**Hand-over note: zenith camera on a cart**

I visited a survey service company that builds its own field equipment. Its crews map the direction of the plumb line. They need an automated zenith camera on a cart, which photographs the stars overhead, turns half a turn and photographs them again. They want two a year.

What they need:

- Plumb line direction to 0.1 arcsecond.
- Focal length 1,020 mm, because their star software is built on it. Front opening at least 180 mm.
- The half turn takes no more than 10 s.
- It levels itself within 3 minutes on ground sloping up to 3 degrees, and must not rock during exposures.
- Two people roll it over grass and gravel, with 50 mm clear underneath. Total mass at most 140 kg.
- In the van it has 1.0 m by 1.0 m of floor and 1.6 m of height, antenna fitted. It is lashed down and driven over rough tracks.
- Outdoor use, -20 to 40 °C, with heavy dew. The crew must be able to clear the front glass during the night.
- 24 V supply, 200 W in all. Commands come by RS-485 from their field computer.
- One emergency stop halts every movement.

It must take their own instruments:

- A cooled camera: 2.5 kg, 120 mm across, 196 mm long, 30 W, 3,088 x 2,056 pixels of 9 microns. It has a 70 mm dovetail spigot, and its sensor lies 20 mm behind the flange.
- Two pendulum tiltmeters, 26 x 50 x 94 mm each.
- A satellite antenna, 54 mm across, with a 5/8-11 thread.

They aim at 50,000 euros per unit for parts and shop work, without those instruments. There is no budget for moulds or other tooling that only this product would use.

Processes and suppliers are open.

**Design reasoning**

## What 0.1 arcsecond asks for

One pixel covers 9 µm / 1,020 mm = 1.8 arcseconds, so the result must be good to an eighteenth of a pixel. That comes from averaging many stars, and from knowing the lens's tilt at each exposure. The tiltmeters therefore stand on the same ring as the lens. Whatever bends below the platform is measured along with the rest.

The load cases are:

- 115 kg estimated in all, or 1,128 N. Any one leg must be able to carry it.
- The half turn, with leads that must follow it.
- A 60 °C range across aluminium, steel and glass.

## Folding a metre of focal length

With the sensor 605 mm above the van floor, a plain refractor puts its front lens at 605 + 1,020 = 1,625 mm. That is over the 1.6 m limit. A mirror lens ends at 1,172 mm.

Aspheric mirrors would need fewer lenses, but each is slower to grind and test. The cost aim decides for spherical or flat faces throughout and N-BK7 for every lens: two full-size correctors, two mirrors and a field lens. I expect star images of 3.4 µm rms radius in the sensor's corner, still to be tested.

The secondary hangs on a stem through both correctors. Vanes would put spikes on the stars.

Between cold and hot, the aluminium barrel changes the 256 mm mirror spacing by 256 x 23e-6 x 60 = 0.35 mm. The secondary magnifies about 2.15 times, so focus moves about 0.35 x (1 + 2.15²) = 2 mm. A focuser with 6 mm of travel covers this, and no low-expansion spacers are needed.

## Standing still, then rolling away

| Option | Verdict |
|---|---|
| Separate tripod | The crew would have to lift the head onto it |
| Four jacks | The fourth foot rocks on uneven ground |
| Three motor legs through the cart | Chosen |

The legs stand at 340 mm radius with 150 mm of stroke. Drawn in, the feet clear the ground by 67 mm. Fully out, the wheels clear it by 83 mm. A 3 degree slope uses 811 mm x 0.0524 = 42.5 mm of that, 811 mm being the longest distance from a leg to a tyre.

On such a slope a stiff foot of 120 mm would bear on one edge, with 120 x 0.0524 = 6.3 mm of air under the other. The feet are therefore bought levelling feet, which turn 10 degrees each way on a ball. A foot that hangs fully tilted while the cart rolls still clears the ground by 57 mm.

## Turning around a hanging camera

The camera hangs down through the azimuth axis, so a central shaft is out. One four-point bearing, 300 x 340 x 20 mm, leaves a 260 mm hole for the camera and five leads.

Aluminium seats would change against the steel races by about 340 x 13e-6 x 40 = 0.18 mm at -20 °C. The hub and outer housing are therefore stainless 420. The housing also carries the 240 belt teeth, which saves a separate pulley.

A 60:1 worm on the same 110 rpm motor would take 16 s for the half turn. The belt's 10:1 allows 30 degrees/s.

## Levelling above the turntable

The legs level coarsely. Three fine screws at 220 mm radius then level the platform. One degree of motor shaft moves a leg by 5.6 µm but a fine screw by only 1.4 µm, and the fine screws do not stand on soil.

Each ram stands on a swivel pad in a radial slot. Tilting and heat therefore hardly strain the platform.

## What each axis needs and gets

| Axis | Needs | Drive gives | Carried by |
|---|---|---|---|
| Leg | 376 N shared, 1,128 N alone | 1.5 N m x 30/20 on Tr14 x 3, friction 0.15: 1,540 N, rated 1,500 | Angular contact pair; base plate under 40 MPa even if a strip as wide as its 64 mm ear takes all the bending |
| Azimuth | 115 kg at 0.3 m radius, 30 degrees/s in 1 s: 5.4 N m, plus seal drag | 1.5 N m x 240/24 = 15 N m, rated 14 | Bearing rated 55 kN |
| Levelling | 46 kg estimated: 150 N shared, 451 N alone | 0.5 N m on M8 x 0.5, friction 0.15: 670 N, rated 500 | 6200 ball bearing |
| Focus | 120 N at mid-travel, 140 N at the top, where the spring is shortest | Same drive, 500 N | 6200 ball bearing, 100 mm bush |

The focus nut sits 86 mm off the axis, and a 38 N spring sits 58 mm off on the other side to take out the play. At mid-travel, with 70 N of weight and spring, and friction 0.2, F = 70 + 0.4 x (86 F + 58 x 38) / 100, so F = 120 N. A 50 mm bush would need 280 N.

All the screws lock themselves and the azimuth lifts no weight, so there are no brakes.

## Materials and processes for two a year

| Pieces | Material | Process, and what it asks |
|---|---|---|
| Frame angles | Steel S235 | Laser, one bend each |
| Deck | Plywood | Router |
| Base plate, turntable, platform | 6061-T6 plate | Router; the bearing's faces are cut last, with the plate free of strain |
| Bearing hub, pulley ring | Stainless 420 | Turned from rolled rings, seats ground last |
| Leg rods, rams, fine spindles | Stainless 303 | Turned; leg rods ground |
| Guide rings, screw housings, fine nuts | Phosphor bronze | Turned, with mating seats in one chucking |
| Barrel, baffle, leg tubes, draw tube | 6061, anodised | Turned from tube |
| Leg heads, drive boxes | 6061, anodised | Milled from block |
| Covers, belt guard, lead guides, blower holster | PA12 | Powder printed, no moulds |
| Stop sleeves, crank caps | Acetal | Turned |

The mass limit decides for aluminium plates. Turntable and base plate weigh about 22 kg together. In steel they would add 1.9 x 22 = 42 kg, for 157 kg in all.

The bought parts include bearings, lead screws, glass, wheels, levelling feet, switches, connectors and belts. Two types of gear motor serve all eight axes, which also helps the cost.

## Leads across the half turn

Five torsion cables hang through the bearing: two for the tiltmeters, and one each for antenna, camera and the platform's drive box. Each is clipped under the platform and on the deck. The loop between twists 90 degrees each way, and no plug carries the twist.

Two equal drive boards sit in sealed boxes, one on a leg head and one under the platform. The stop button drops a relay and a transistor in series on both boards.

## Building and servicing it

1. Bolt frame, deck and axles together.
2. Build each leg. Its nut, guide ring and foot sleeve are reamed with their rod and stay a marked set.
3. Lay the base plate on the legs, then fit lead screws, heads and motors.
4. Fit bearing, belt, guard and turntable.
5. Fit the platform, built on the bench with its focuser and levelling units.
6. Fit the lens, tiltmeters, mast and cables.

Undoing five plugs and opening the clips frees the head's leads, so none is cut when it comes off.

## Check against the brief

| Target | Verdict |
|---|---|
| 0.1 arcsecond | To be tested |
| 1,020 mm focal length | Met by design: a paraxial trace of the drawn surfaces gives 1,020 mm; to be measured. Between cold and hot the mirror spacing shifts it by about 0.2%, and the crews must be asked whether their star software allows for that |
| Opening 180 mm | Met: 204 mm |
| Half turn in 10 s | Met: 7 s with ramps; seal drag at -20 °C to be tested |
| Level in 3 minutes | Full strokes take 50 s for the legs and 30 s for the fine screws; settling to be tested |
| 3 degree slope, no rocking | Met for stroke, with more than 35 mm left under the wheels; steadiness on soft ground to be tested |
| 50 mm clear | Met: 67 mm, or 57 mm under a foot that hangs tilted |
| Rolled by two people | Four wheels rated 80 kg each carry the 115 kg; the push on grass and gravel, and where to grip, have still to be worked out and tried |
| Van space | Met: 768 x 881 mm, 1,368 mm high with the levelling screws fully up |
| 140 kg | 115 kg estimated; to be weighed |
| Rough tracks | Four lashing eyes, and three posts 0.6 mm under the turntable; to be tested |
| -20 to 40 °C, dew | To be tested, as is the hand-held blower meant to clear the front glass |
| 24 V, 200 W | Met: 170 W. Three legs at peak, blower, sensors and camera would draw 9.6 A, or 230 W, so the control board cuts the blower's supply while a leg motor runs. That leaves 9.6 - 2.5 = 7.1 A; the glass then gets no warm air for up to 50 s |
| RS-485 | Wired from the supply socket to both drive boards; the commands have still to be written and tried with their field computer |
| Emergency stop | Cuts all eight drives; to be tested. The azimuth can run on, and needs a brake on its motor if friction does not halt it at once |
| Their instruments | Met: a 70 mm bore for the camera's spigot, 47 x 83 mm inside each tiltmeter's cover, and a 5/8-11 stud for the antenna |
| 50,000 euros | Not costed. Spherical optics, two motor types, printed covers and the toothed bearing housing serve it |

I accept these trade-offs:

- The secondary's 112 mm shade blocks 30% of the opening.
- There is no dew tube, so someone must use the blower on wet nights.

One weak spot I do not accept, and it must be put right before release:

- With the legs out, about 1,128 N x 170 / 1,255 = 150 N of sideways push at the lens's top starts to lift a foot. The usual test push is a fifth of the weight, 226 N, so this is missed. It must get fold-out stabilisers, set just clear of the ground after levelling so that only the three feet carry. To catch it, they must move the tipping line from 170 mm to at least 226 x 1,255 / 1,128 = 251 mm from the azimuth axis, and further by what the head leans before they touch. Their reach, hinges, locks and place in the van have still to be worked out, and they add mass and setting-up time.

The model does not have the stabilisers yet.

design.py (build123d, millimetres) builds the pieces and their assembly, and ends with product, the parts list, where each made piece names the folder of its shop programs. Its other words: bodies: what moves as one, the first standing still; joins: how the copies of a body hold; joints: a tree, each at 0 in the pose drawn; stops: copies that meet at the end of a range; loops: pins that close a linkage; couples: gears, screws, belts and cables; springs: their two ends; cables: drawn only; order: each copy with the way it comes from, and how far; show: about six seconds of the product at work; beside: lies by the product; yearly: how many are made in a year; spec: the ratings, loads, sizes and flows of such a product; drives: what moves each axis; tools: tool points with their payload; tolerances: datums, sizes and fits that matter, by piece. Part 1 of 6:

FILE: design.py
"""Transportable digital zenith camera on its cart: three lifting legs, a half-turn azimuth, three levelling screws and a focuser."""
import math
from functools import cache

from build123d import *


# ---------------------------------------------------------------- standards
PITCH = {2.5: 0.45, 3: 0.5, 4: 0.7, 5: 0.8, 6: 1, 8: 1.25}
CLEAR = {2.5: 2.9, 3: 3.4, 4: 4.5, 5: 5.5, 6: 6.6, 8: 9}
CAP_HEAD = {2.5: (4.5, 2), 3: (5.5, 2.5), 4: (7, 3), 5: (8.5, 4), 6: (10, 5), 8: (13, 6)}  # ISO 4762: head, key
BUTTON_HEAD = {3: (5.7, 1.65, 2), 4: (7.6, 2.2, 2.5), 5: (9.5, 2.75, 3), 6: (10.5, 3.3, 4), 8: (14, 4.4, 5)}  # ISO 7380: head, height, key
COUNTERBORE = {4: 8, 5: 10, 6: 11}
EDGE, SLIP = 0.5, 0.06  # lead-in chamfer, play of a pilot
PRESS, NUT_PRESS, PIN_PRESS = 0.04, 0.025, 0.02  # interference of a housing, a nut and a dowel
THIRDS = (30, 150, 270)  # where legs, steady posts and levelling screws stand
GASKET_T, GASKET_FITTED = 1, 0.8  # a flat gasket as cut and as squeezed

# ---------------------------------------------------------------- cart
LEG_R, LEG_INSET = 340, 38
FRAME_X, FRAME_Y = 2 * (LEG_R * math.cos(math.radians(30)) + LEG_INSET), 720
FRAME_MID = FRAME_Y / 2 - LEG_R - LEG_INSET
Z_FRAME, BEAM, BEAM_T, BEND_R = 223, 40, 1.9, 2
SIDE_BEAM_L, END_BEAM_L = 656, 638
PERFORATION, SLOT_W, SLOT_H, BOLT_LINE, LEG_NOTCH = 38, 7, 14, 22, 44
SIDE_BOLTS, EYE_BOLTS, END_BOLTS, CORNER_BOLT = (-110, 110), (-310, 310), (-280, 0, 280), 304
BRACKET_X, BRACKET_Y, BRACKET_H = 80, 108, 32
DECK_T, DECK_CORNER, EYE_D, EYE_WIRE, EYE_COLLAR, EYE_SHANK = 12, 6, 36, 8, 20, 25
Z_DECK, Z_AXLE = Z_FRAME + DECK_T, Z_FRAME - BEAM / 2
WHEELBASE, TRACK, AXLE_D, AXLE_COLLAR_D, END_PLAY = 468, 800, 19.05, 34, 0.4
WHEEL_D, TYRE_W, RIM_D, RIM_W, HUB_D, HUB_L, VALVE_R = 300, 55, 222, 46, 40, 60, 84
AXLE_L, AXLE_COLLAR_L = TRACK + HUB_L + 2 * END_PLAY, (TRACK - HUB_L - FRAME_Y) / 2 - END_PLAY
PANEL_W, PANEL_H, PANEL_FOOT, PANEL_SOCKETS, PANEL_SOCKET_Z, PANEL_BOLTS = 130, 46, 34, (-48, -16, 16, 48), 26, (-32, 32)
PANEL_AT, CLIP_Y, CLIP_WALL, CLIP_TAB, TRUNK_CLIP_AT = (-150, -260), 125, 1.2, 8, (45, 130)
TILT_LEAD, ANTENNA_LEAD, CAMERA_LEAD, TRUNK_LEAD = 5, 3, 7, 6
TURNING_LEADS = (TILT_LEAD, TILT_LEAD, ANTENNA_LEAD, CAMERA_LEAD, TRUNK_LEAD)  # the leads that cross the azimuth; all but the last end at the panel
BULKHEAD_L, BULKHEAD_NOSE, PLUG_L, N_PLUG_L = 20, 16, 32, 30

# ---------------------------------------------------------------- legs
LEG_TURNS = (300, 240, 180)  # the way that each head points
LEG_IN, LEG_OUT = 120, 30  # stroke left each way
FOOT_D, FOOT_RIM, FOOT_BOSS_D, FOOT_H, FOOT_TILT = 120, 8, 48, 21, 10
FOOT_BALL_D, Z_FOOT_BALL, FOOT_STUD_D, FOOT_STUD_L, WASHER_T = 20, 14.2, 12, 18, 1.6
SLEEVE_D, Z_SLEEVE_TOP, SLEEVE_DEPTH = 36, 85, 30
ROD_D, ROD_BORE, Z_ROD_TOP = 28, 15.875, 380
Z_SLEEVE, Z_ROD = 34, Z_SLEEVE_TOP - SLEEVE_DEPTH
NUT_D, NUT_L, GUIDE_PIN_D, GUIDE_PIN_L, GUIDE_PIN_R = 22, 28, 6, 10, 8
Z_GUIDE_PIN, PIN_HOLE = Z_ROD_TOP - NUT_L / 2, GUIDE_PIN_D - PIN_PRESS  # each pin's hole is reamed through all its pieces at once
LEG_PLATE_L, LEG_PLATE_W, LEG_PLATE_T, LEG_PLATE_BOLT = 110, 64, 13, 44
WIPER_D, WIPER_T, BUSH_D = 36, 5, 32
COLLAR_D, COLLAR_L, COLLAR_WEB, COLLAR_PCD, LOCK_RING_H, LOCK_RING_THREAD = 60, 33, 20, 44, 9, 5.5
TUBE_D, TUBE_BORE, TUBE_THREAD, TUBE_PITCH, RELIEF = 50.8, 38.1, 48, 1.5, 3
TUBE_SET = 0.5  # a tube's end stands off the web, so that the collar can be turned to meet its screws
BREATHER_D = 2  # passes the air that the rod displaces
GUIDE_BORE, GUIDE_PLAY, GUIDE_L, GUIDE_LIP, BUSH_PLAY, STOP_SLEEVE_D, STOP_SLEEVE_BORE = 38.5, 0.05, 36, 8, 0.04, 37.8, 29
LEG_KEY, KEYWAY_W, KEYWAY_R = (8, 7, 20), 8.08, 21.3  # DIN 6885 key in a sliding D10 keyway
Z_GUIDE = Z_ROD_TOP + GUIDE_LIP - GUIDE_L
Z_GUIDE_RUN, Z_LEG_SWITCHES, LEG_SWITCH_R = Z_GUIDE - LEG_OUT - 2, (478, Z_GUIDE - LEG_OUT + 2), GUIDE_BORE / 2 + 0.4  # home, and fully out
Z_BASE, BASE_T, BASE_STOCK = 528, 24.5, 25.4
Z_BASE_TOP, Z_COLLAR = Z_BASE + BASE_T, Z_DECK + LEG_PLATE_T
Z_TUBE = Z_COLLAR + COLLAR_WEB + TUBE_SET
TUBE_L, TUBE_END = Z_BASE - COLLAR_WEB - TUBE_SET - Z_TUBE, COLLAR_L + LOCK_RING_H - COLLAR_WEB - TUBE_SET
Z_HEAD, HEAD_H, HEAD_W, HEAD_BACK, HEAD_FRONT, HEAD_CORNER, HEAD_WALL, HEAD_FLOOR, LID_T = 573, 96, 72, 35, 92, 12, 6, 32, 6
POCKET_CORNER, LID_SCREWS, LEG_SOCKET_X, HOLSTER_SCREWS, SWITCH_WAY = 10, (-10, 68), 46, (14, 80), (35, 26.5)
NECK_D, NECK_BORE, NECK_PILOT = 58, 23, 5
THRUST_D, THRUST_BORE, THRUST_W, Z_THRUST, THRUST_FLOAT, K5 = 30, 10, 9, 557, 0.15, 0.01  # 7200 bearing pair and its seats
SCREW_D, SCREW_LEAD, Z_SCREW_END, Z_SCREW_TOP, CRANK_SQUARE = 14, 3, 315, 700, 6  # Tr14 x 3
CAN_D, CAN_BORE, CAN_SEAT, Z_CAN, CAN_GROOVES = 50, 46, 8, 475, (14, 44)
HEAD_SEAMS, SEAM_W, SEAM_DEPTH = (9, 54), 1.5, 0.5
BRACE_R, BRACE_W, BRACE_T, BRACE_SCREWS = 268, 32, 15.88, (278, 298)
TRAY_X, TRAY_LIFT, TRAY_T, TRAY_PLAY, TRAY_POSTS, TRAY_POST_D = 14, 32, 2, 0.5, ((32, 9), (32, -9)), 9
DUCT_X, DUCT_L, DUCT_W, DUCT_WALL, DUCT_LIFT, LEAD_NOTCH = 49, 36, 5, 1.5, 13, 10
CRANK_CAP_D, CRANK_CAP_H, CRANK_CAP_THREAD, CRANK_CAP_BORE = 26, 38, 20, 13
Z_HEAD_FLOOR, Z_LID = Z_HEAD + HEAD_FLOOR, Z_HEAD + HEAD_H + GASKET_FITTED

# ---------------------------------------------------------------- gear motors, pulleys and belts (HTD 5M)
BIG_MOTOR = dict(d=36, gear=39.5, can=57, encoder=14, boss=22, boss_h=2.5, shaft=8, shaft_l=20, flat=7, flat_l=15, pcd=28, screw=3, deep=7)
SMALL_MOTOR = dict(d=22, gear=25, can=32, encoder=7, boss=12, boss_h=2, shaft=4, shaft_l=12, flat=3.5, flat_l=8, pcd=17, screw=2.5, deep=4)
MOTOR_PLATE_L, MOTOR_PLATE_W, MOTOR_PLATE_T, MOTOR_PLATE_SLOTS, TENSION = 44, 58, 3.04, (24, 47), 2
BELT_PITCH, BELT_W, BELT_LAND, BELT_BACK, BELT_TOOTH, GROOVE_W, GROOVE_DEPTH = 5, 9, 0.57, 1.2, 2, 3.2, 2.2
TOOTH_TIP_R = 0.5  # an HTD 5M pulley (ISO 13050) has round tips that clear the roots of the belt's teeth
PULLEY_LIFT, PULLEY_HUB_D, PULLEY_HUB_L, PULLEY_FLANGE, PULLEY_FACE = 8.6, 20, 8, 1.2, 10.6
LEG_TEETH, AZIMUTH_TEETH = (30, 20, 50), (240, 24, 258)  # driven pulley, motor pulley, belt
PULLEY_L = PULLEY_HUB_L + 2 * PULLEY_FLANGE + PULLEY_FACE
BELT_LIFT = PULLEY_LIFT + PULLEY_HUB_L + PULLEY_FLANGE + PULLEY_FACE / 2


def pitch_radius(teeth):
    return teeth * BELT_PITCH / (2 * math.pi)


def centre_distance(large, small, belt):
    r1, r2, c = pitch_radius(large), pitch_radius(small), belt * BELT_PITCH / 4
    for _ in range(20):
        a = math.asin((r1 - r2) / c)
        c -= (2 * c * math.cos(a) + r1 * (math.pi + 2 * a) + r2 * (math.pi - 2 * a) - belt * BELT_PITCH) / (2 * math.cos(a))
    return c


LEG_MOTOR_X, AZIMUTH_MOTOR_R = centre_distance(*LEG_TEETH), centre_distance(*AZIMUTH_TEETH)

# ---------------------------------------------------------------- azimuth
BASE_D, BASE_BORE, EAR_W, EAR_ROOT = 580, 268, 64, 12
BASE_WINDOWS, BASE_WINDOW_R, BASE_WINDOW_W, BASE_WINDOW_ARC = (90, 210), 222, 64, 56
RACE_BORE, RACE_D, RACE_W, RACE_BALL, Z_RACE = 300, 340, 20, 10, 561.5  # four-point bearing
RACE_MIDDLE = (RACE_D + RACE_BORE) / 2
HUB_BORE, HUB_SHOULDER, RING_LIP, PILOT_H = 260, 311, 329, 4
FACE_BAND = 0.025  # the faces that carry the bearing are machined flat within twice this
BASE_T_BAND = 0.04  # on the base plate's thickness, which is in no fit
CLAMP_GAP, SEAT_BAND = 0.45, 0.03  # the races are 20 +0/-0.35 wide (ISO 492), so each clamp ring nips by 0.07 to 0.48
INNER_PCD, OUTER_PCD, RACE_SCREWS, INNER_CLAMP_T, INNER_CLAMP_D, OUTER_CLAMP_T, OUTER_CLAMP_D = 283, 360, 12, 6.35, 324, 6.35, 380
RACE_GAP, RACE_PLAY, SEAL_T, SEAL_LIP, HEAT_PLAY, CLAMP_TURN = 6, 0.04, 1.2, 0.3, 0.25, 15  # HEAT_PLAY lets aluminium shrink round a steel pilot
RING_D, Z_TEETH = 386, 570
Z_TABLE, TABLE_T, TABLE_D, TABLE_BORE, TABLE_HUB_D, TABLE_RIM_D, SPOKE_W, WINDOW_CORNER, TABLE_SINK = 585, 30.5, 594, 344, 392, 534, 64, 12, 10.5
Z_TABLE_TOP, TABLE_STOCK = Z_TABLE + TABLE_T, 31.75
TABLE_FLOOR, DRAIN_D, DRAIN_R = 4, 4, 250  # the pockets are shut underneath, so that no finger gets between a spoke and a post
GUARD_FRONT, GUARD_END, GUARD_WALL, GUARD_GAP, GUARD_FOOT, GUARD_SCREW = (283, 9), (197, 52), 3, 2, 4, (206, 110)  # GUARD_END is a radius and an angle from the motor
AZIMUTH_MOTOR_ANGLE, AZIMUTH_RANGE, OVERRUN = 330, 180, 2
DOG_R, DOG_ANGLE, DOG_D, DOG_L, BUFFER_D, BUFFER_H = 276, 60, 14, 23, 20, 20
BUFFER_OFFSET = OVERRUN + math.degrees(2 * math.asin((DOG_D + BUFFER_D) / 4 / DOG_R))
BUFFER_ANGLES, SWITCH_ANGLES = (DOG_ANGLE - BUFFER_OFFSET, DOG_ANGLE + AZIMUTH_RANGE + BUFFER_OFFSET), (DOG_ANGLE, DOG_ANGLE + AZIMUTH_RANGE)
POST_D, POST_GAP, SENSE_GAP = 32, 0.6, 0.8  # each switch is set in its thread and locked by its nut
SWITCH_L, SMALL_SWITCH_L = 42, 22

# ---------------------------------------------------------------- levelling
LEVEL_R, LEVEL_TRAVEL = 220, 6
FINE_THREAD, FINE_PITCH, FINE_RUN, FINE_NUT_D, FINE_NUT_L, FINE_FLANGE = 8, 0.5, 28, 12, 8, 5
PAD_D, PAD_TOP_D, PAD_H, PAD_RIM, PAD_SHOULDER = 56, 42, 18.5, 5, 10
PAD_FLOOR, PAD_SCREW_X, PAD_SINK, PAD_LEAD_IN, KEEPER_LIFT = 3, 15, 4.5, 1.2, 14.6
SHOE_D, SHOE_H, SHOE_TRAVEL, BALL_D, BALL_NECK, BALL_LIFT, STUD_L = 16, 9.3, 1, 10, 6, 5.75, 16
Z_SHOE = Z_TABLE_TOP + PAD_FLOOR
Z_BALL = Z_SHOE + BALL_LIFT
Z_SHIELD, SHIELD_D, SHIELD_H, SHIELD_FLOOR = 638, 98, 18, 7
Z_NOSE, NOSE_D, Z_TAPER, Z_TAPER_TOP, TAPER_D = 663, 30, 683, 702, 46
Z_BOSS, BOSS_D, BOSS_PCD, HOUSING_D = 709, 60, 52, 42
RAM_D, Z_RAM, Z_RAM_TOP, RAM_BORE_DEPTH, Z_KEY, KEY_D, KEY_L, KEY_ANGLE = 18, Z_SHIELD + SHIELD_FLOOR, 690, 25, 669.5, 4.5, 2, 180
Z_LEVEL_SWITCH, LEVEL_SWITCH_R = Z_KEY + 9, RAM_D / 2 + 0.3  # it sees the end of the keyway at mid-stroke
Z_SPINDLE, Z_SPINDLE_BEARING, Z_SPINDLE_SCREW, Z_SPINDLE_TOP = 672, 705, 719.5, 724
SPINDLE_CLIP, DRAW_CLIP = (9.6, 1, 14), (76.5, 2.5, 90)  # DIN 471 circlips: groove, thickness, outside
CARRIER_THREAD, CARRIER_FLOOR, CARRIER_SKIRT, Z_CARRIER, Z_FINE_MOTOR = 32, 5, 5.5, Z_SPINDLE_BEARING + THRUST_W, 727
RAM_PLAY, SKIRT_PLAY, MOTOR_PLAY = 0.04, 0.03, 0.02
Z_PLATFORM, PLATFORM_T, PLATFORM_D, LOBE_R = 735, 50.8, 406, 36
PLATFORM_BORE, PLATFORM_HUB_D, PLATFORM_RIM_D, RIB_W, CHANNEL_W, CHANNEL_DEPTH, BOSS_SINK = 100, 208, 344, 24, 12, 18, 10.8
Z_PLATFORM_TOP = Z_PLATFORM + PLATFORM_T
CAP_D, CAP_H, CAP_SPIGOT, CAP_BORE, CAP_ROOM, TOWER_D, TOWER_H, VIAL_D, VIAL_H = 49, 9, 8, 36, 6.5, 40, 45, 25, 10
TOWER_BORE, TOWER_ROOM, TOWER_VENT_LIFT, VIAL_SCREW_AT = 24, 28, 19, (16, 75)
CAP_SCREW_ANGLE = 36
PLATFORM_SCREW_AT, FOCUSER_SCREW_AT = (314, 756), (152, 705)  # angle and height of the screws for earthing straps
PLATFORM_CLIPS_AT = ((103, 180, 0), (92, 180, 180), (135, 58, 270), (84, 225, 0), (130, -2, 270))  # radius, angle and turn of each turning lead's clip
MAST_AT, MAST_PLATE_T, MAST_D, MAST_BORE, Z_ANTENNA, ANTENNA_D, ANTENNA_H = (42, 30), 12.7, 19.05, 9.525, 1398, 54, 17
MAST_SCREWS, MAST_STUD, MAST_STUD_PITCH, MAST_STUD_L = ((14, 25), (14, -25)), 15.875, 25.4 / 11, 12  # 5/8-11 UNC antenna stud
MAST_FOOT, MAST_WALL = 18, 16
TNC_THREAD, TNC_PITCH, TNC_L, TNC_AT, TNC_PLUG_L, MAST_TIES, MAST_LEAD_R = 11.11, 25.4 / 28, 9, (17, 170), 40, (60, 200, 380), MAST_D / 2 + 1.5  # 7/16-28 UNEF

# ---------------------------------------------------------------- lens
Z_LENS, LENS_RING_D, LENS_RING_RECESS, LENS_RING_WEB, LENS_RING_PCD = 820, 390, 348, 12, 369
LENS_PILOT, LENS_PILOT_H, LENS_PCD, LEAD_HOLES, LEAD_HOLE_R, LEAD_HOLE_D = 120, 8, 160, (288, 334), 155, 12  # 120 H7 lens seat
SKIRT_D, Z_SKIRT, LENS_DOWEL = 106, 786.5, (LENS_RING_PCD / 2, 15)  # the skirt centres the lens on the focuser and shuts out the light
CELL_D, Z_CELL_TOP, Z_CELL_FLOOR, Z_BARREL_SCREW = 275, 880, 840, 860
BARREL_D, BARREL_BORE, Z_BARREL_SEAM, Z_LENS_TOP, LIP_T, LIP_GAP = 250, 234.95, 912, 1225, 4, 0.5
Z_BARREL_TOP = Z_LENS_TOP - LIP_T - LIP_GAP
FOOT_GROOVE, Z_FOOT_GROOVE, Z_RIM_GROOVE, CORD_GROOVE_W, WEEP_D = 247, 871, 1199, 2.5, 2
DRIER_THREAD, DRIER_SEAT_D, DRIER_SINK, DRIER_L, Z_DRIER = 20, 28, 1, 14, 940
BAFFLE_THREAD, BAFFLE_FLANGE, BAFFLE_D, BAFFLE_BORE, Z_BAFFLE, Z_BAFFLE_TOP = 95, 104, 76, 72, 816, 988
Z_PRIMARY, PRIMARY_D, PRIMARY_T, PRIMARY_BORE, PRIMARY_LAND = 848, 215, 24, 82, 98
MENISCUS_R, INNER_R, PRIMARY_R, SECONDARY_R, FIELD_R = (-843, -531), 1470, 948, 833, (-126, -120)  # a pair is underside and top
MIRROR_THREAD, MIRROR_NUT_D, MIRROR_NUT_H, CORD, SQUEEZED, CORD_SEAT = 80, 94, 8, 2, 1.6, 1.2
FIELD_D, FIELD_T, FIELD_LAND, FIELD_THREAD, FIELD_RING_H, Z_FIELD = 76, 7, 66, 79, 6, 826
CORRECTOR_D, CORRECTOR_LAND, GLASS_PLAY, Z_CORRECTOR, INNER_T, AIR_GAP, OUTER_T, APERTURE = 240, 220, 0.4, 1158, 12, 22, 18, 204
INNER_BORE, INNER_LAND, OUTER_BORE = 52, 66, 48.4
RETAINING_THREAD, RIM_GROOVE = 243, CORRECTOR_D + 2 * SQUEEZED
Z_OUTER = Z_CORRECTOR + INNER_T + AIR_GAP
Z_RETAINING = Z_OUTER + OUTER_T + SQUEEZED
RETAINING_RUN = Z_LENS_TOP - LIP_T - RELIEF - Z_RETAINING
SECONDARY_D, SECONDARY_T, Z_SECONDARY, HOLDER_D, HOLDER_FLOOR, SHADE_BORE, Z_SHADE = 104, 12, 1126.7, 112, 9, 108, 1112
SECONDARY_LAND, SECONDARY_RING_H, SHADE_PITCH, SHADE_RELIEF = 100, 5, 0.75, 1.5
Z_HOLDER = Z_SECONDARY + SECONDARY_T + HOLDER_FLOOR
STEM_FLANGE, STEM_FLANGE_T, STEM_FLOOR, STEM_THREAD, STEM_NECK, STEM_BORE, Z_STEM_TOP = 70, 7, 10, 50, 47.6, 38, 1203
STEM_NUT_D, STEM_GROOVE, Z_STEM_GROOVE, PUSH_PCD, DIMPLE_D, DIMPLE_DEPTH = 64, 45, 1190, 28, 4.5, 1
Z_STEM = Z_CORRECTOR - STEM_FLANGE_T
LENS_CAP_D, LENS_CAP_H, LENS_CAP_T, KNOB_D, KNOB_STEM, KNOB_H, LENS_CAP_AT = 258, 12, 4, 54, 28, 18, (-128, -14)
FELT_T, FELT_W, FELT_SQUEEZE = 1.5, 7, 0.3  # the lining grips the barrel with about 25 N
LENS_CAP_BORE = BARREL_D + 2 * (FELT_T - FELT_SQUEEZE)
PROBE_ANGLE, SADDLE_Z, SADDLE_W, SADDLE_H, SADDLE_T, PROBE_D, PROBE_LIFT = 252, (957, 1102), 34, 37, 4, 8, 9
SPIRIT_ANGLE, SPIRIT_L, SPIRIT_SCREWS, Z_SPIRIT = 210, 76, 31, 807

# ---------------------------------------------------------------- focuser and camera
FOCUS_TRAVEL, FOCUS_ANGLE, FOCUS_R, FOCUS_SWITCH_R = 3, 90, 86, 114
Z_FOCUSER, FOCUSER_D, FOCUSER_PCD, Z_FOCUSER_TOP = 696, 130, 116, 796
DRAW_D, DRAW_BORE, DRAW_FLANGE_D, DRAW_FLANGE_T, DRAW_PLAY = 80, 69.85, 104, 5, 0.04
DRAW_BUSH_D, DRAW_BUSH_L = 85, Z_FOCUSER_TOP - Z_FOCUSER  # ISO 3547 wrapped bush, lined with PTFE: at a friction of 0.2 the nut lifts with 120 N
SPRING_D, SPRING_WIRE, SPRING_COILS, SPRING_FREE, SPRING_R, SPRING_SEAT, SPRING_POCKET = 8, 1.2, 18, 50, 58, 2, 28
Z_DRAW = Z_FOCUSER - FOCUS_TRAVEL - DRAW_FLANGE_T
CAMERA_PLATE_D, CAMERA_PLATE_T, CAMERA_PCD, FOCUS_KEY_R, EAR_R = 132, 9.53, 92, 58, 13
Z_CAMERA = Z_DRAW - CAMERA_PLATE_T
SPRING_L, FOCUS_KEY_SLOT = SPRING_SEAT + Z_FOCUSER - Z_DRAW + SPRING_POCKET, (6.5, 5.04)
SHUTTER_D, SHUTTER_H, CAMERA_W, CAMERA_H, CAMERA_TAIL = 120, 24, 96, 162, 34
SPIGOT_D, SPIGOT_GROOVE, SPIGOT_FLANK, SPIGOT_SCREWS, SENSOR_DEPTH = 70, 64, 7.5, (30, 150, 270), 20  # the camera's dovetail ring
CAMERA_PIN = (44, 90)
CAMERA_PLUG_DROP, CAMERA_PLUG_L, CAMERA_PLUG_ANGLE = 26, 48, 170
BLOCK_L, BLOCK_W, BLOCK_H, BLOCK_EAR, BLOCK_EAR_T, BLOCK_SCREW, FOCUS_DROP = 40, 58, 38, 36, 10, 22, 4.5  # the focus spindle stands this much lower than the others
Z_BLOCK, Z_FOCUS_SWITCH = Z_PLATFORM - BLOCK_H, Z_DRAW + FOCUS_TRAVEL + SENSE_GAP
BLOCK_THREAD, BLOCK_CORE = 20, 21.7  # depths

# ---------------------------------------------------------------- tiltmeters
TILT_ANGLES, TILT_R, COVER_L, COVER_W, COVER_H, COVER_WALL = (166, 256), 170, 88, 52, 109, 2.5
TILT_POSTS, TILT_POST_D, TILT_POST_H, TILT_BASE_T, TILT_STEP = ((14, 32), (14, -32), (-18, 0)), 10, 23, 13, 6
COVER_BAY, TILT_PLUG_SCREW = (16, 40, 30), 16
TILTMETER, TILT_SCREW_Y, TILT_STUB = (26, 50, 94), 17, 12
INCLINOMETER_AT, INCLINOMETER, INCLINOMETER_SCREW = (163, 314), (22, 42, 20), 16
HOOD_R, HOOD_ANGLES, HOOD_T, HOOD_W, HOOD_H, HOOD_EAR, D_SUB_L, D_SUB_SCREW, D_SUB_CUTOUT = 160, (199, 221), 16, 40, 42, 8.5, 53, 23.5, (11.4, 42, 2.5)  # D-sub, shell size B
D_SUB_FRONT, D_SUB_REAR, D_SUB_POCKET, D_SUB_PANEL, D_SUB_BACK, JACK_POST_H = (7.9, 38.4), (10.7, 41.3), (15, 56, 4), 1.5, 12, 5  # IEC 60807-3, mounted from behind
Z_TILT = Z_LENS + TILT_POST_H

# ---------------------------------------------------------------- boxes, boards and blower
BOX_L, BOX_W, BOX_H, BOX_WALL, BOX_CORNER, BOX_POCKET_R, BOX_LID_T, BOX_LID_INSET, BOX_SCREW_X = 106, 104, 52, 4, 4, 16, 3.04, 4.5, 25
SPONGE_T, SPONGE_FITTED, LID_STOP_D = 3, 2, 5  # the lids' gasket as cut and as squeezed
GLANDS = [(x, z) for z in (17, 39) for x in (-26, 0, 26)]
VENT_AT, SMALL_PLUG_END, AXIS_PORTS, TRUNK_PORT, SENSOR_PORT = (13, 28), 30, (0, 1, 2, 4), 3, 5
BOX_SOCKETS, BOX_PORT_Z, STOP_Y, STOP_HOLE, STOP_SEAT_D, STOP_WALL = (14, -22), 36, 0, 16.2, 24, 3
BOARD_L, BOARD_W, BOARD_T, BOARD_CORNER, BOARD_Y, BOARD_HOLES, BOARD_LIFT = 90, 72, 1.6, 8, 6, (81, 63), 5
BOARD_PLUGS = {"J1": (-36, -5), "J2": (-38, 21.5), "J3": (-1, 31), "J4": (-23.6, -28.4), "J5": (0, -28.4), "J6": (23.6, -28.4), "J7": (-23.6, 31), "J8": (-27.5, 17.5), "J9": (20, 31)}
CONTROL_BOX_X, Z_CONTROL_BOX, HEAD_BOX_AT = 6, 613, (123, 300)
N_THREAD, N_PITCH = 15.875, 25.4 / 24  # 5/8-24 UNEF
HOLSTER_L, HOLSTER_D, HOLSTER_FOOT, LUG_W, LUG_SINK, NOZZLE_D, NOZZLE_L, Z_NOZZLE = 58, 50, 6, 14, 2.8, 40, 70, 622
BLOWER_OUTLINE = ((0, 36), (104, 15), (66, -72), (44, -74), (8, -60), (0, -52))
BLOWER_W, GRIP_D, GRIP_TOP, GRIP_FOOT, RELIEF_END = 46, 30, (36, -66), (30, -185), (2, -286)

UP, DOWN = (Align.CENTER, Align.CENTER, Align.MIN), (Align.CENTER, Align.CENTER, Align.MAX)
FLIP = Rot(180, 0, 0)


# ================================================================ features
def xy(r, angle):
    return r * math.cos(math.radians(angle)), r * math.sin(math.radians(angle))


def polar(r, angle, z=0):
    """A place on a circle, its x pointing outward."""
    return Rot(0, 0, angle) * Pos(r, 0, z)


def radial(r, angle, z):
    """A place on a round wall, its z pointing outward."""
    return polar(r, angle, z) * Rot(0, 90, 0)


def ring(pcd, count, z, start=0):
    return [polar(pcd / 2, start + 360 * k / count, z) for k in range(count)]


def grid(x, y, z):
    return [Pos(i * x / 2, j * y / 2, z) for i in (-1, 1) for j in (-1, 1)]


def half_section(*corners):
    """Half section of a turned piece from (diameter, z) corners; a third number chamfers that corner."""
    spots, points = [Vector(c[0] / 2, c[1]) for c in corners], []
    for k, (corner, spot) in enumerate(zip(corners, spots)):
        beside = (spots[k - 1], spots[(k + 1) % len(spots)])
        points += [spot + (other - spot).normalized() * corner[2] for other in beside] if len(corner) > 2 else [spot]
    with BuildSketch(Plane.XZ) as section:
        Polygon(*[(p.X, p.Y) for p in points], align=None)
    return section.sketch


def sleeve_section(d, bore, length, edge=EDGE):
    return half_section((bore, 0, edge), (d, 0, edge), (d, length, edge), (bore, length, edge))


def hole(d, depth):
    Cylinder(d / 2, depth, align=DOWN, mode=Mode.SUBTRACT)


@cache
def drill(d, depth):
    """What a drill with a 118 degree point takes away."""
    with BuildPart() as part:
        revolve(half_section((0, 0), (0, -depth - d / 2 / math.tan(math.radians(59))), (d, -depth), (d, 0)), Axis.Z)
    return part.part


def blind(d, depth):
    add(drill(d, depth), mode=Mode.SUBTRACT)


def tapped(d, depth):
    hole(d, depth)
    blind(round(d - PITCH[d], 2), depth + 2.5 * PITCH[d])


def counterbored(d, depth, sink):
    hole(CLEAR[d], depth)
    hole(COUNTERBORE[d], sink)


def countersunk(d, depth):
    hole(CLEAR[d], depth)
    Cone(CLEAR[d] / 2, 1.12 * d, 1.12 * d - CLEAR[d] / 2, align=DOWN, mode=Mode.SUBTRACT)


def key_socket(z, key, depth):
    extrude(Pos(0, 0, z) * hexagon(key), amount=-depth, mode=Mode.SUBTRACT)


def hexagon(flats):
    with BuildSketch() as sketch:
        RegularPolygon(flats / 2, 6, major_radius=False)
    return sketch.sketch


def windows(hub_d, rim_d, rib, first_rib):
    """Six openings between a hub, a rim and the ribs that join them."""
    with BuildSketch() as sketch:
        Circle(rim_d / 2)
        Circle(hub_d / 2, mode=Mode.SUBTRACT)
        for k in range(3):
            Rectangle(2 * rim_d, rib, rotation=first_rib + 60 * k, mode=Mode.SUBTRACT)
        fillet(sketch.vertices(), WINDOW_CORNER)
    return sketch.sketch


def angle_section(down, inward):
    """A bent angle, its outer corner on the origin: one flange runs along +x, the other along -y."""
    with BuildSketch() as sketch:
        Polygon((0, 0), (0, -down), (BEAM_T, -down), (BEAM_T, -BEAM_T), (inward, -BEAM_T), (inward, 0), align=None)
        fillet(sketch.vertices().sort_by_distance((0, 0, 0))[0], BEND_R + BEAM_T)
        fillet(sketch.vertices().sort_by_distance((BEAM_T, -BEAM_T, 0))[0], BEND_R)
    return sketch.sketch


def thread(male, d, pitch, start, end, at=(0, 0)):
    return {"male": male, "d": d, "pitch": pitch, "from": [*at, start], "to": [*at, end]}


# ================================================================ cart
END_NOTCH = LEG_R / 2 - FRAME_MID
SIDE_TOP_HOLES = (*SIDE_BOLTS, *EYE_BOLTS, -LEG_PLATE_BOLT, LEG_PLATE_BOLT)
END_TOP_HOLES = (*END_BOLTS, *[s * END_NOTCH + t * LEG_PLATE_BOLT for s in (-1, 1) for t in (-1, 1)])


def perforations(axles):
    """Where the round holes and the slots lie along a beam."""
    steps = round(CORNER_BOLT / PERFORATION * 2)
    spots = [(k, k * PERFORATION / 2) for k in range(-steps, steps + 1) if all(abs(k * PERFORATION / 2 - x) > AXLE_D for x in axles)]
    return [x for k, x in spots if k % 2 == 0], [x for k, x in spots if k % 2]


def beam(length, top_holes, notches, axles=()):
    """Perforated angle along x: the web hangs down from the origin, the top flange runs to +y."""
    holes, slots = perforations(axles)
    with BuildPart() as part:
        extrude(Plane.YZ * angle_section(BEAM, BEAM), amount=length / 2, both=True)
        with BuildSketch(Plane.XZ):
            with Locations(*[(x, -BOLT_LINE) for x in holes]):
                Circle(CLEAR[6] / 2)
            with Locations(*[(x, -BOLT_LINE) for x in slots]):
                SlotOverall(SLOT_H, SLOT_W, rotation=90)
            for x in axles:
                with Locations((x, Z_AXLE - Z_FRAME)):
                    Circle(AXLE_D / 2 + 0.15)
        extrude(amount=-BEAM_T, mode=Mode.SUBTRACT)
        with Locations(*[(x, BOLT_LINE) for x in top_holes]):
            hole(CLEAR[6], BEAM_T)
        with Locations(*[(x, BEAM) for x in notches]):
            hole(LEG_NOTCH, BEAM_T)
    return part.part


def make_side_beam():
    return beam(SIDE_BEAM_L, SIDE_TOP_HOLES, (0,), (-WHEELBASE / 2, WHEELBASE / 2))


def make_end_beam():
    return beam(END_BEAM_L, END_TOP_HOLES, (-END_NOTCH, END_NOTCH))


BRACKET_HOLES = [place for at in (CORNER_BOLT, CORNER_BOLT - PERFORATION)
                 for place in (Pos(FRAME_X / 2 + BEAM_T - at, 0, 0) * Rot(-90, 0, 0), Pos(0, at - FRAME_Y / 2 - BEAM_T, 0) * Rot(0, -90, 0))]


def make_corner_bracket():
    with BuildPart() as part:
        extrude(angle_section(BRACKET_Y, BRACKET_X), amount=BRACKET_H / 2, both=True)
        with Locations(*BRACKET_HOLES):
            hole(CLEAR[6], BEAM_T)
    return part.part


SIDE_BEAMS = [Pos(0, FRAME_MID, Z_FRAME) * Rot(0, 0, a) * Pos(0, -FRAME_Y / 2) for a in (0, 180)]
END_BEAMS = [Pos(0, FRAME_MID, Z_FRAME) * Rot(0, 0, a) * Pos(0, -FRAME_X / 2) for a in (90, 270)]
LEG_PLATES = [Pos(*xy(LEG_R, a), Z_DECK) * Rot(0, 0, turn) for a, turn in zip(THIRDS, (90, 270, 0))]
LEG_PLATE_BOLTS = [Pos(x, BOLT_LINE - LEG_INSET) for x in (-LEG_PLATE_BOLT, LEG_PLATE_BOLT)]
DECK_BOLTS = [b * Pos(x, BOLT_LINE, DECK_T) for beams, xs in ((SIDE_BEAMS, SIDE_BOLTS), (END_BEAMS, END_BOLTS)) for b in beams for x in xs]
EYES = [b * Pos(x, BOLT_LINE, DECK_T) for b in SIDE_BEAMS for x in EYE_BOLTS]
PANEL = Pos(*PANEL_AT, Z_DECK)
DECK_CLIPS = [*[PANEL * Pos(x, CLIP_Y) for x in PANEL_SOCKETS], Pos(*TRUNK_CLIP_AT, Z_DECK) * Rot(0, 0, 90)]
CLIP_SCREWS = [clip * Pos(d / 2 + CLIP_TAB, 0, 2 * CLIP_WALL) for clip, d in zip(DECK_CLIPS, TURNING_LEADS)]


def make_deck():
    through = [*DECK_BOLTS, *EYES, *[p * b for p in LEG_PLATES for b in LEG_PLATE_BOLTS], *[PANEL * Pos(x, BOLT_LINE) for x in PANEL_BOLTS]]
    with BuildPart() as part:
        with BuildSketch():
            with Locations((0, FRAME_MID)):
                RectangleRounded(FRAME_X, FRAME_Y, DECK_CORNER)
            with Locations(*[xy(LEG_R, a) for a in THIRDS]):
                Circle(LEG_NOTCH / 2, mode=Mode.SUBTRACT)
            with Locations(*[(p.position.X, p.position.Y) for p in through]):
                Circle(CLEAR[6] / 2, mode=Mode.SUBTRACT)
            with Locations(*[(p.position.X, p.position.Y) for p in CLIP_SCREWS]):  # pilot holes
                Circle(2.5 / 2, mode=Mode.SUBTRACT)
        extrude(amount=DECK_T)
    return part.part


def make_lashing_eye():
    with BuildPart() as part:
        revolve(half_section((0, -EYE_SHANK), (6, -EYE_SHANK, 0.6), (6, 0), (EYE_COLLAR, 0), (EYE_COLLAR, 2.7), (4.5, 6), (0, 6)), Axis.Z)
        with Locations(Pos(0, 0, EYE_D / 2 + 0.5) * Rot(90, 0, 0)):
            Torus((EYE_D - EYE_WIRE) / 2, EYE_WIRE / 2)
    return part.part


def lead_clip(d):
    """The lead lies along y over the origin; the screw's tab points along +x."""
    with BuildPart() as part:
        with BuildSketch(Plane.XZ):
            Rectangle(d / 2 + CLIP_TAB + 5, 2 * CLIP_WALL, align=(Align.MIN, Align.MIN))
            with Locations((0, d / 2 + CLIP_WALL)):
                Circle(d / 2 + CLIP_WALL)
                Circle(d / 2, mode=Mode.SUBTRACT)
        extrude(amount=5, both=True)
        with Locations((d / 2 + CLIP_TAB, 0, 2 * CLIP_WALL)):
            hole(4, 2 * CLIP_WALL)
    return part.part


def make_axle():
    with BuildPart() as part:
        Cylinder(AXLE_D / 2, AXLE_L)
        with Locations(Pos(0, 0, AXLE_L / 2), FLIP * Pos(0, 0, AXLE_L / 2)):
            tapped(8, 17)
    return part.part


def make_axle_collar():
    with BuildPart() as part:
        revolve(sleeve_section(AXLE_COLLAR_D, AXLE_D + 0.15, AXLE_COLLAR_L), Axis.Z)
        with Locations(radial(AXLE_COLLAR_D / 2, 0, AXLE_COLLAR_L / 2)):
            hole(5, AXLE_COLLAR_D / 2)
    return part.part


def make_socket_panel():
    with BuildPart() as part:
        extrude(Plane((0, 0, 0), x_dir=(0, 1, 0), z_dir=(-1, 0, 0)) * angle_section(PANEL_H, PANEL_FOOT), amount=PANEL_W / 2, both=True)
        with Locations(*[Pos(x, 0, PANEL_SOCKET_Z) * Rot(90, 0, 0) for x in PANEL_SOCKETS]):
            hole(16.2, BEAM_T)
        with Locations(*[(x, BOLT_LINE, BEAM_T) for x in PANEL_BOLTS]):
            hole(CLEAR[6], BEAM_T)
    return part.part


VALVE = Pos(VALVE_R, 0, 2) * Rot(0, -30, 0)


def make_wheel_rim():
    """Two dished steel halves on a hub with its own bearings."""
    side = [(AXLE_D + 0.15, HUB_L / 2), (HUB_D - 8, HUB_L / 2), (HUB_D, HUB_L / 2 - 4), (HUB_D, 17), (96, 16), (150, 9), (176, 3), (188, 5),
            (198, RIM_W / 2 - 4), (206, RIM_W / 2), (RIM_D - 4, RIM_W / 2 + 1), (RIM_D, RIM_W / 2 - 2), (RIM_D - 14, RIM_W / 2 - 4)]
    with BuildPart() as part:
        revolve(half_section(*side, *[(d, -z) for d, z in side[::-1]]), Axis.Z)
        with Locations(VALVE):
            Cylinder(4, 16, align=UP, mode=Mode.SUBTRACT)
    return part.part


def make_tyre():
    with BuildPart() as part:
        with BuildSketch(Plane.XZ):
            with BuildLine():
                Polyline((RIM_D / 2, 2 - RIM_W / 2), (RIM_D / 2 - 7, 4 - RIM_W / 2), (RIM_D / 2 - 7, RIM_W / 2 - 4), (RIM_D / 2, RIM_W / 2 - 2))
                for s in (-1, 1):
                    ThreePointArc((RIM_D / 2, s * (RIM_W / 2 - 2)), (RIM_D / 2 + 17, s * TYRE_W / 2), (WHEEL_D / 2 - 5, s * 19))
                ThreePointArc((WHEEL_D / 2 - 5, -19), (WHEEL_D / 2, 0), (WHEEL_D / 2 - 5, 19))
            make_face()
            with Locations(*[(WHEEL_D / 2 - z * z / 75, z) for z in (-13, -4.5, 4.5, 13)]):  # ribbed tread
                Rectangle(5, 2, mode=Mode.SUBTRACT)
        revolve(axis=Axis.Z)
    return part.part


def make_tyre_valve():
    with BuildPart() as part:
        Cylinder(4, 16, align=UP)
        with Locations((0, 0, 16)):
            Cylinder(4.8, 9, align=UP)
    return part.part


# ================================================================ legs
def make_foot():
    """It turns on its stud's captive ball, until the stud's neck meets the socket's edge."""
    with BuildPart() as part:
        revolve(half_section((0, 0), (FOOT_D, 0, 3), (FOOT_D, FOOT_RIM, 2), (FOOT_BOSS_D, FOOT_H, 1), (0, FOOT_H)), Axis.Z)
        with Locations((0, 0, Z_FOOT_BALL)):
            Sphere((FOOT_BALL_D + SLIP) / 2, mode=Mode.SUBTRACT)
    return part.part


def make_foot_stud():
    face = Z_SLEEVE - Z_FOOT_BALL
    with BuildPart() as part:
        Sphere(FOOT_BALL_D / 2)
        Cylinder(FOOT_STUD_D / 2, face + FOOT_STUD_L, align=UP)
        extrude(Pos(0, 0, face) * hexagon(19), amount=-8)
    return part.part


def make_foot_sleeve():
    h = Z_SLEEVE_TOP - Z_SLEEVE
    with BuildPart() as part:
        revolve(half_section((FOOT_STUD_D, 0), (SLEEVE_D, 0, EDGE), (SLEEVE_D, h, 1), (ROD_D + SLIP, h, EDGE), (ROD_D + SLIP, h - SLEEVE_DEPTH),
                             (FOOT_STUD_D, h - SLEEVE_DEPTH)), Axis.Z)  # M12 for the foot's stud
        with Locations(radial(SLEEVE_D / 2, 90, h - SLEEVE_DEPTH / 2)):
            hole(PIN_HOLE, SLEEVE_D)
    return part.part


def make_leg_rod():
    h = Z_ROD_TOP - Z_ROD
    with BuildPart() as part:
        revolve(half_section((ROD_BORE, 0), (ROD_D, 0, 1), (ROD_D, h, 1), (NUT_D + SLIP, h, EDGE), (NUT_D + SLIP, h - NUT_L), (ROD_BORE, h - NUT_L)), Axis.Z)
        with Locations(*[radial(ROD_D / 2, 90, z) for z in (SLEEVE_DEPTH / 2, Z_GUIDE_PIN - Z_ROD)]):
            hole(PIN_HOLE, ROD_D)
    return part.part


def make_guide_ring():
    """Pinned on the rod's top, it runs in the tube's bore, carries the key and ends the stroke both ways."""
    d, bore, seat, middle = GUIDE_BORE - GUIDE_PLAY, ROD_D + PIN_PRESS, GUIDE_L - GUIDE_LIP, Z_GUIDE_PIN - Z_GUIDE
    with BuildPart() as part:
        revolve(half_section((bore, 0, EDGE), (d, 0, EDGE), (d, GUIDE_L, EDGE), (SCREW_D + 6, GUIDE_L), (SCREW_D + 6, seat), (bore, seat)), Axis.Z)
        with Locations(radial(d / 2, 90, middle)):
            hole(PIN_HOLE, d)
        with BuildSketch(Plane.YZ):
            with Locations((0, middle)):
                SlotOverall(LEG_KEY[2] + 0.2, LEG_KEY[0] + 0.02, rotation=90)
        extrude(amount=d, mode=Mode.SUBTRACT)
    return part.part


def make_leg_key():
    w, h, length = LEG_KEY
    with BuildPart() as part:
        with BuildSketch():
            SlotOverall(length, w)
        extrude(amount=h)
    return part.part


def make_stop_sleeve():
    with BuildPart() as part:
        revolve(sleeve_section(STOP_SLEEVE_D, STOP_SLEEVE_BORE, Z_GUIDE - LEG_OUT - Z_COLLAR - COLLAR_WEB), Axis.Z)
    return part.part


def make_leg_tube():
    end, run = [(TUBE_THREAD, 0, 1), (TUBE_THREAD, TUBE_END - RELIEF), (TUBE_THREAD - 2.4, TUBE_END - RELIEF), (TUBE_THREAD - 2.4, TUBE_END), (TUBE_D, TUBE_END)], Z_GUIDE_RUN - Z_TUBE
    with BuildPart() as part:
        revolve(half_section((TUBE_BORE, 0, EDGE), *end, *[(c[0], TUBE_L - c[1], *c[2:]) for c in end[::-1]], (GUIDE_BORE, TUBE_L, EDGE), (GUIDE_BORE, run), (TUBE_BORE, run)), Axis.Z)
        Box(KEYWAY_R, KEYWAY_W, TUBE_L, align=(Align.MIN, Align.CENTER, Align.MIN), mode=Mode.SUBTRACT)  # keyway
        with Locations(*[radial(TUBE_D / 2, 180, z - Z_TUBE) for z in Z_LEG_SWITCHES]):
            hole(5, TUBE_D / 2)  # M5 x 0.5
        with Locations(radial(TUBE_D / 2, 0, TUBE_L - TUBE_END + RELIEF / 2)):
            hole(BREATHER_D, TUBE_D / 2)  # into the keyway, roofed by the upper lock ring
    return part.part


def make_collar_lock_ring():
    """Jams the collar on the tube at whatever angle its screws need; a hook spanner turns it."""
    with BuildPart() as part:
        revolve(half_section((TUBE_THREAD, 0), (COLLAR_D, 0, EDGE), (COLLAR_D, LOCK_RING_H, 1), (TUBE_D + 0.4, LOCK_RING_H), (TUBE_D + 0.4, LOCK_RING_THREAD), (TUBE_THREAD, LOCK_RING_THREAD)), Axis.Z)
        with Locations(*[radial(COLLAR_D / 2, a, LOCK_RING_H / 2 - 0.5) for a in (90, 270)]):
            blind(4, 2.5)
    return part.part


def make_leg_collar():
    with BuildPart() as part:
        revolve(half_section((BUSH_D, 0, EDGE), (COLLAR_D, 0, EDGE), (COLLAR_D, COLLAR_L, EDGE), (TUBE_THREAD, COLLAR_L), (TUBE_THREAD, COLLAR_WEB + RELIEF),
                             (TUBE_THREAD + 0.6, COLLAR_WEB + RELIEF), (TUBE_THREAD + 0.6, COLLAR_WEB), (BUSH_D, COLLAR_WEB, EDGE)), Axis.Z)
        with Locations(*[p * FLIP for p in ring(COLLAR_PCD, 4, 0, 45)]):
            tapped(5, 14.5)
    return part.part


def make_leg_plate():
    with BuildPart() as part:
        with BuildSketch():
            RectangleRounded(LEG_PLATE_L, LEG_PLATE_W, 8)
        extrude(amount=LEG_PLATE_T)
        with Locations((0, 0, LEG_PLATE_T)):
            hole(ROD_D + 2, LEG_PLATE_T)
            hole(WIPER_D, WIPER_T)
            with Locations(*LEG_PLATE_BOLTS):
                hole(CLEAR[6], LEG_PLATE_T)
        with Locations(*[p * FLIP for p in ring(COLLAR_PCD, 4, 0, 45)]):
            countersunk(5, LEG_PLATE_T)
    return part.part


def make_ear_brace():
    """Doubles the root of a base plate's ear, up to the leg's collar. The azimuth axis is z, and the face on z = 0 lies on the plate."""
    with BuildPart() as part:
        with BuildSketch():
            with Locations(((BRACE_R + LEG_R) / 2, 0)):
                RectangleRounded(LEG_R - BRACE_R, BRACE_W, 3)
            with Locations((LEG_R, 0)):
                Circle(COLLAR_D / 2 + 1, mode=Mode.SUBTRACT)
        extrude(amount=BRACE_T)
        with Locations(*[(r, 0, BRACE_T) for r in BRACE_SCREWS]):
            countersunk(5, BRACE_T)
    return part.part


def make_bearing_neck():
    h, seat = Z_HEAD - Z_BASE_TOP, Z_THRUST - THRUST_FLOAT - Z_BASE_TOP
    with BuildPart() as part:
        revolve(half_section((NECK_BORE, -NECK_PILOT), (BUSH_D - SLIP, -NECK_PILOT, EDGE), (BUSH_D - SLIP, 0), (NECK_D, 0, EDGE), (NECK_D, h, EDGE),
                             (THRUST_D, h, EDGE), (THRUST_D, seat), (NECK_BORE, seat)), Axis.Z)
        with Locations(*ring(COLLAR_PCD, 4, h, 45)):
            hole(CLEAR[5], h)
    return part.part


HEAD_L, HEAD_MID = HEAD_BACK + HEAD_FRONT, (HEAD_FRONT - HEAD_BACK) / 2
LID_HOLES = [(x, s * (HEAD_W - HEAD_WALL) / 2) for x in LID_SCREWS for s in (-1, 1)]

HEAD_SIDE_HOLES = [Pos(CONTROL_BOX_X + s * BOX_SCREW_X, HEAD_W / 2, Z_CONTROL_BOX - Z_HEAD) * Rot(-90, 0, 0) for s in (-1, 1)]
HEAD_END_HOLES = [radial(HEAD_BACK, 180, z) for z in HOLSTER_SCREWS]


def make_leg_head():
    with BuildPart() as part:
        with BuildSketch():
            with Locations((HEAD_MID, 0)):
                RectangleRounded(HEAD_L, HEAD_W, HEAD_CORNER)
        extrude(amount=HEAD_H)
        with BuildSketch(*[Plane.XY.offset(z) for z in HEAD_SEAMS]):  # seams
            with Locations((HEAD_MID, 0)):
                Rectangle(HEAD_L, HEAD_W)
                RectangleRounded(HEAD_L - 2 * SEAM_DEPTH, HEAD_W - 2 * SEAM_DEPTH, HEAD_CORNER - SEAM_DEPTH, mode=Mode.SUBTRACT)
        extrude(amount=SEAM_W, mode=Mode.SUBTRACT)
        with BuildSketch(Plane.XY.offset(HEAD_FLOOR)):  # belt room
            with Locations((HEAD_MID, 0)):
                RectangleRounded(HEAD_L - 2 * HEAD_WALL, HEAD_W - 2 * HEAD_WALL, POCKET_CORNER)
        extrude(amount=HEAD_H, mode=Mode.SUBTRACT)
        with Locations(FLIP):
            hole(NECK_BORE, HEAD_FLOOR)
            hole(THRUST_D + SLIP, Z_THRUST + 2 * THRUST_W - Z_HEAD)
            with Locations(*ring(COLLAR_PCD, 4, 0, 45)):
                hole(CLEAR[5], HEAD_FLOOR)
            with Locations(SWITCH_WAY):
                hole(CLEAR[6], HEAD_FLOOR)
            with Locations((LEG_MOTOR_X, 0)):
                hole(CAN_BORE, HEAD_FLOOR)
                hole(CAN_D + 0.1, CAN_SEAT)
        with Locations(*[Pos(LEG_MOTOR_X, 0) * p for p in grid(*MOTOR_PLATE_SLOTS, HEAD_FLOOR)], *[Pos(x, y, HEAD_FLOOR) for x, y in TRAY_POSTS]):
            tapped(4, 9)
        with Locations(*[(x, y, HEAD_H) for x, y in LID_HOLES]):
            tapped(3, 8)
        with Locations(radial(HEAD_FRONT, 0, CAN_SEAT / 2), *HEAD_SIDE_HOLES, HEAD_END_HOLES[1]):
            hole(4, HEAD_WALL + 1)
        with Locations(HEAD_END_HOLES[0]):
            tapped(4, 8)
    return part.part


def make_lead_guide():
    """Keeps the leads off belt and pulleys: they rise in a duct along the head's wall, and their slack lies on a tray under the lid."""
    length, width = (size - 2 * (HEAD_WALL + TRAY_PLAY) for size in (HEAD_L, HEAD_W))
    wall, from_side = HEAD_WALL - HEAD_W / 2, (Align.CENTER, Align.MIN, Align.MIN)
    with BuildPart() as part:
        with BuildSketch(Plane.XY.offset(TRAY_LIFT)):
            with Locations((HEAD_MID, 0)):
                RectangleRounded(length, width, POCKET_CORNER - TRAY_PLAY)
            split(bisect_by=Plane.YZ.offset(TRAY_X))
        extrude(amount=TRAY_T)
        with Locations((TRAY_X + TRAY_T / 2, 0, TRAY_LIFT)):  # screen toward the lead screw
            Box(TRAY_T, width, HEAD_H - HEAD_FLOOR - TRAY_LIFT - TRAY_PLAY, align=UP)
        with Locations((DUCT_X, wall + TRAY_PLAY, DUCT_LIFT)):
            Box(DUCT_L + 2 * DUCT_WALL, DUCT_W + DUCT_WALL - TRAY_PLAY, TRAY_LIFT - DUCT_LIFT, align=from_side)
        with Locations((DUCT_X, wall)):
            Box(DUCT_L, DUCT_W, HEAD_H, align=from_side, mode=Mode.SUBTRACT)
        with Locations(*[(x, y, TRAY_LIFT + TRAY_T) for x, y in TRAY_POSTS]):
            Cylinder(TRAY_POST_D / 2, TRAY_LIFT + TRAY_T, align=DOWN)
            hole(CLEAR[4], TRAY_LIFT + TRAY_T)
    return part.part


def make_head_lid():
    with BuildPart() as part:
        with BuildSketch():
            with Locations((HEAD_MID, 0)):
                RectangleRounded(HEAD_L, HEAD_W, HEAD_CORNER)
            Circle(CRANK_CAP_THREAD / 2, mode=Mode.SUBTRACT)
            with Locations((LEG_SOCKET_X, 0)):
                Circle(8, mode=Mode.SUBTRACT)  # M16 x 1.5 for an M12 panel socket
            with Locations(*LID_HOLES):
                Circle(CLEAR[3] / 2, mode=Mode.SUBTRACT)
        extrude(amount=LID_T)
    return part.part


def make_head_gasket():
    with BuildPart() as part:
        with BuildSketch():
            with Locations((HEAD_MID, 0)):
                RectangleRounded(HEAD_L, HEAD_W, HEAD_CORNER)
                RectangleRounded(HEAD_L - 2 * HEAD_WALL, HEAD_W - 2 * HEAD_WALL, POCKET_CORNER, mode=Mode.SUBTRACT)
            with Locations(*LID_HOLES):
                Circle(CLEAR[3] / 2, mode=Mode.SUBTRACT)
        extrude(amount=GASKET_T)
    return part.part


def make_crank_cap():
    with BuildPart() as part:
        revolve(half_section((CRANK_CAP_BORE, -9), (CRANK_CAP_THREAD, -9, 1), (CRANK_CAP_THREAD, -2), (CRANK_CAP_THREAD - 2.4, -2), (CRANK_CAP_THREAD - 2.4, 0),
                             (CRANK_CAP_D, 0), (CRANK_CAP_D, CRANK_CAP_H, 1), (0, CRANK_CAP_H), (0, CRANK_CAP_H - 6), (CRANK_CAP_BORE, CRANK_CAP_H - 6)), Axis.Z)
    return part.part


def make_motor_can():
    h = Z_HEAD + CAN_SEAT - Z_CAN
    grooves = [corner for z in CAN_GROOVES for corner in ((CAN_D, z), (CAN_D - 1, z), (CAN_D - 1, z + 2), (CAN_D, z + 2))]
    with BuildPart() as part:
        revolve(half_section((3, 0), (CAN_D, 0, 1.5), *grooves, (CAN_D, h, EDGE), (CAN_BORE, h), (CAN_BORE, 2.5), (3, 2.5)), Axis.Z)  # the small hole drains dew
    return part.part


def make_pulley_spacer():
    with BuildPart() as part:
        revolve(sleeve_section(15, THRUST_BORE + 0.2, Z_HEAD_FLOOR + PULLEY_LIFT - Z_THRUST - 2 * THRUST_W, 0.3), Axis.Z)
    return part.part
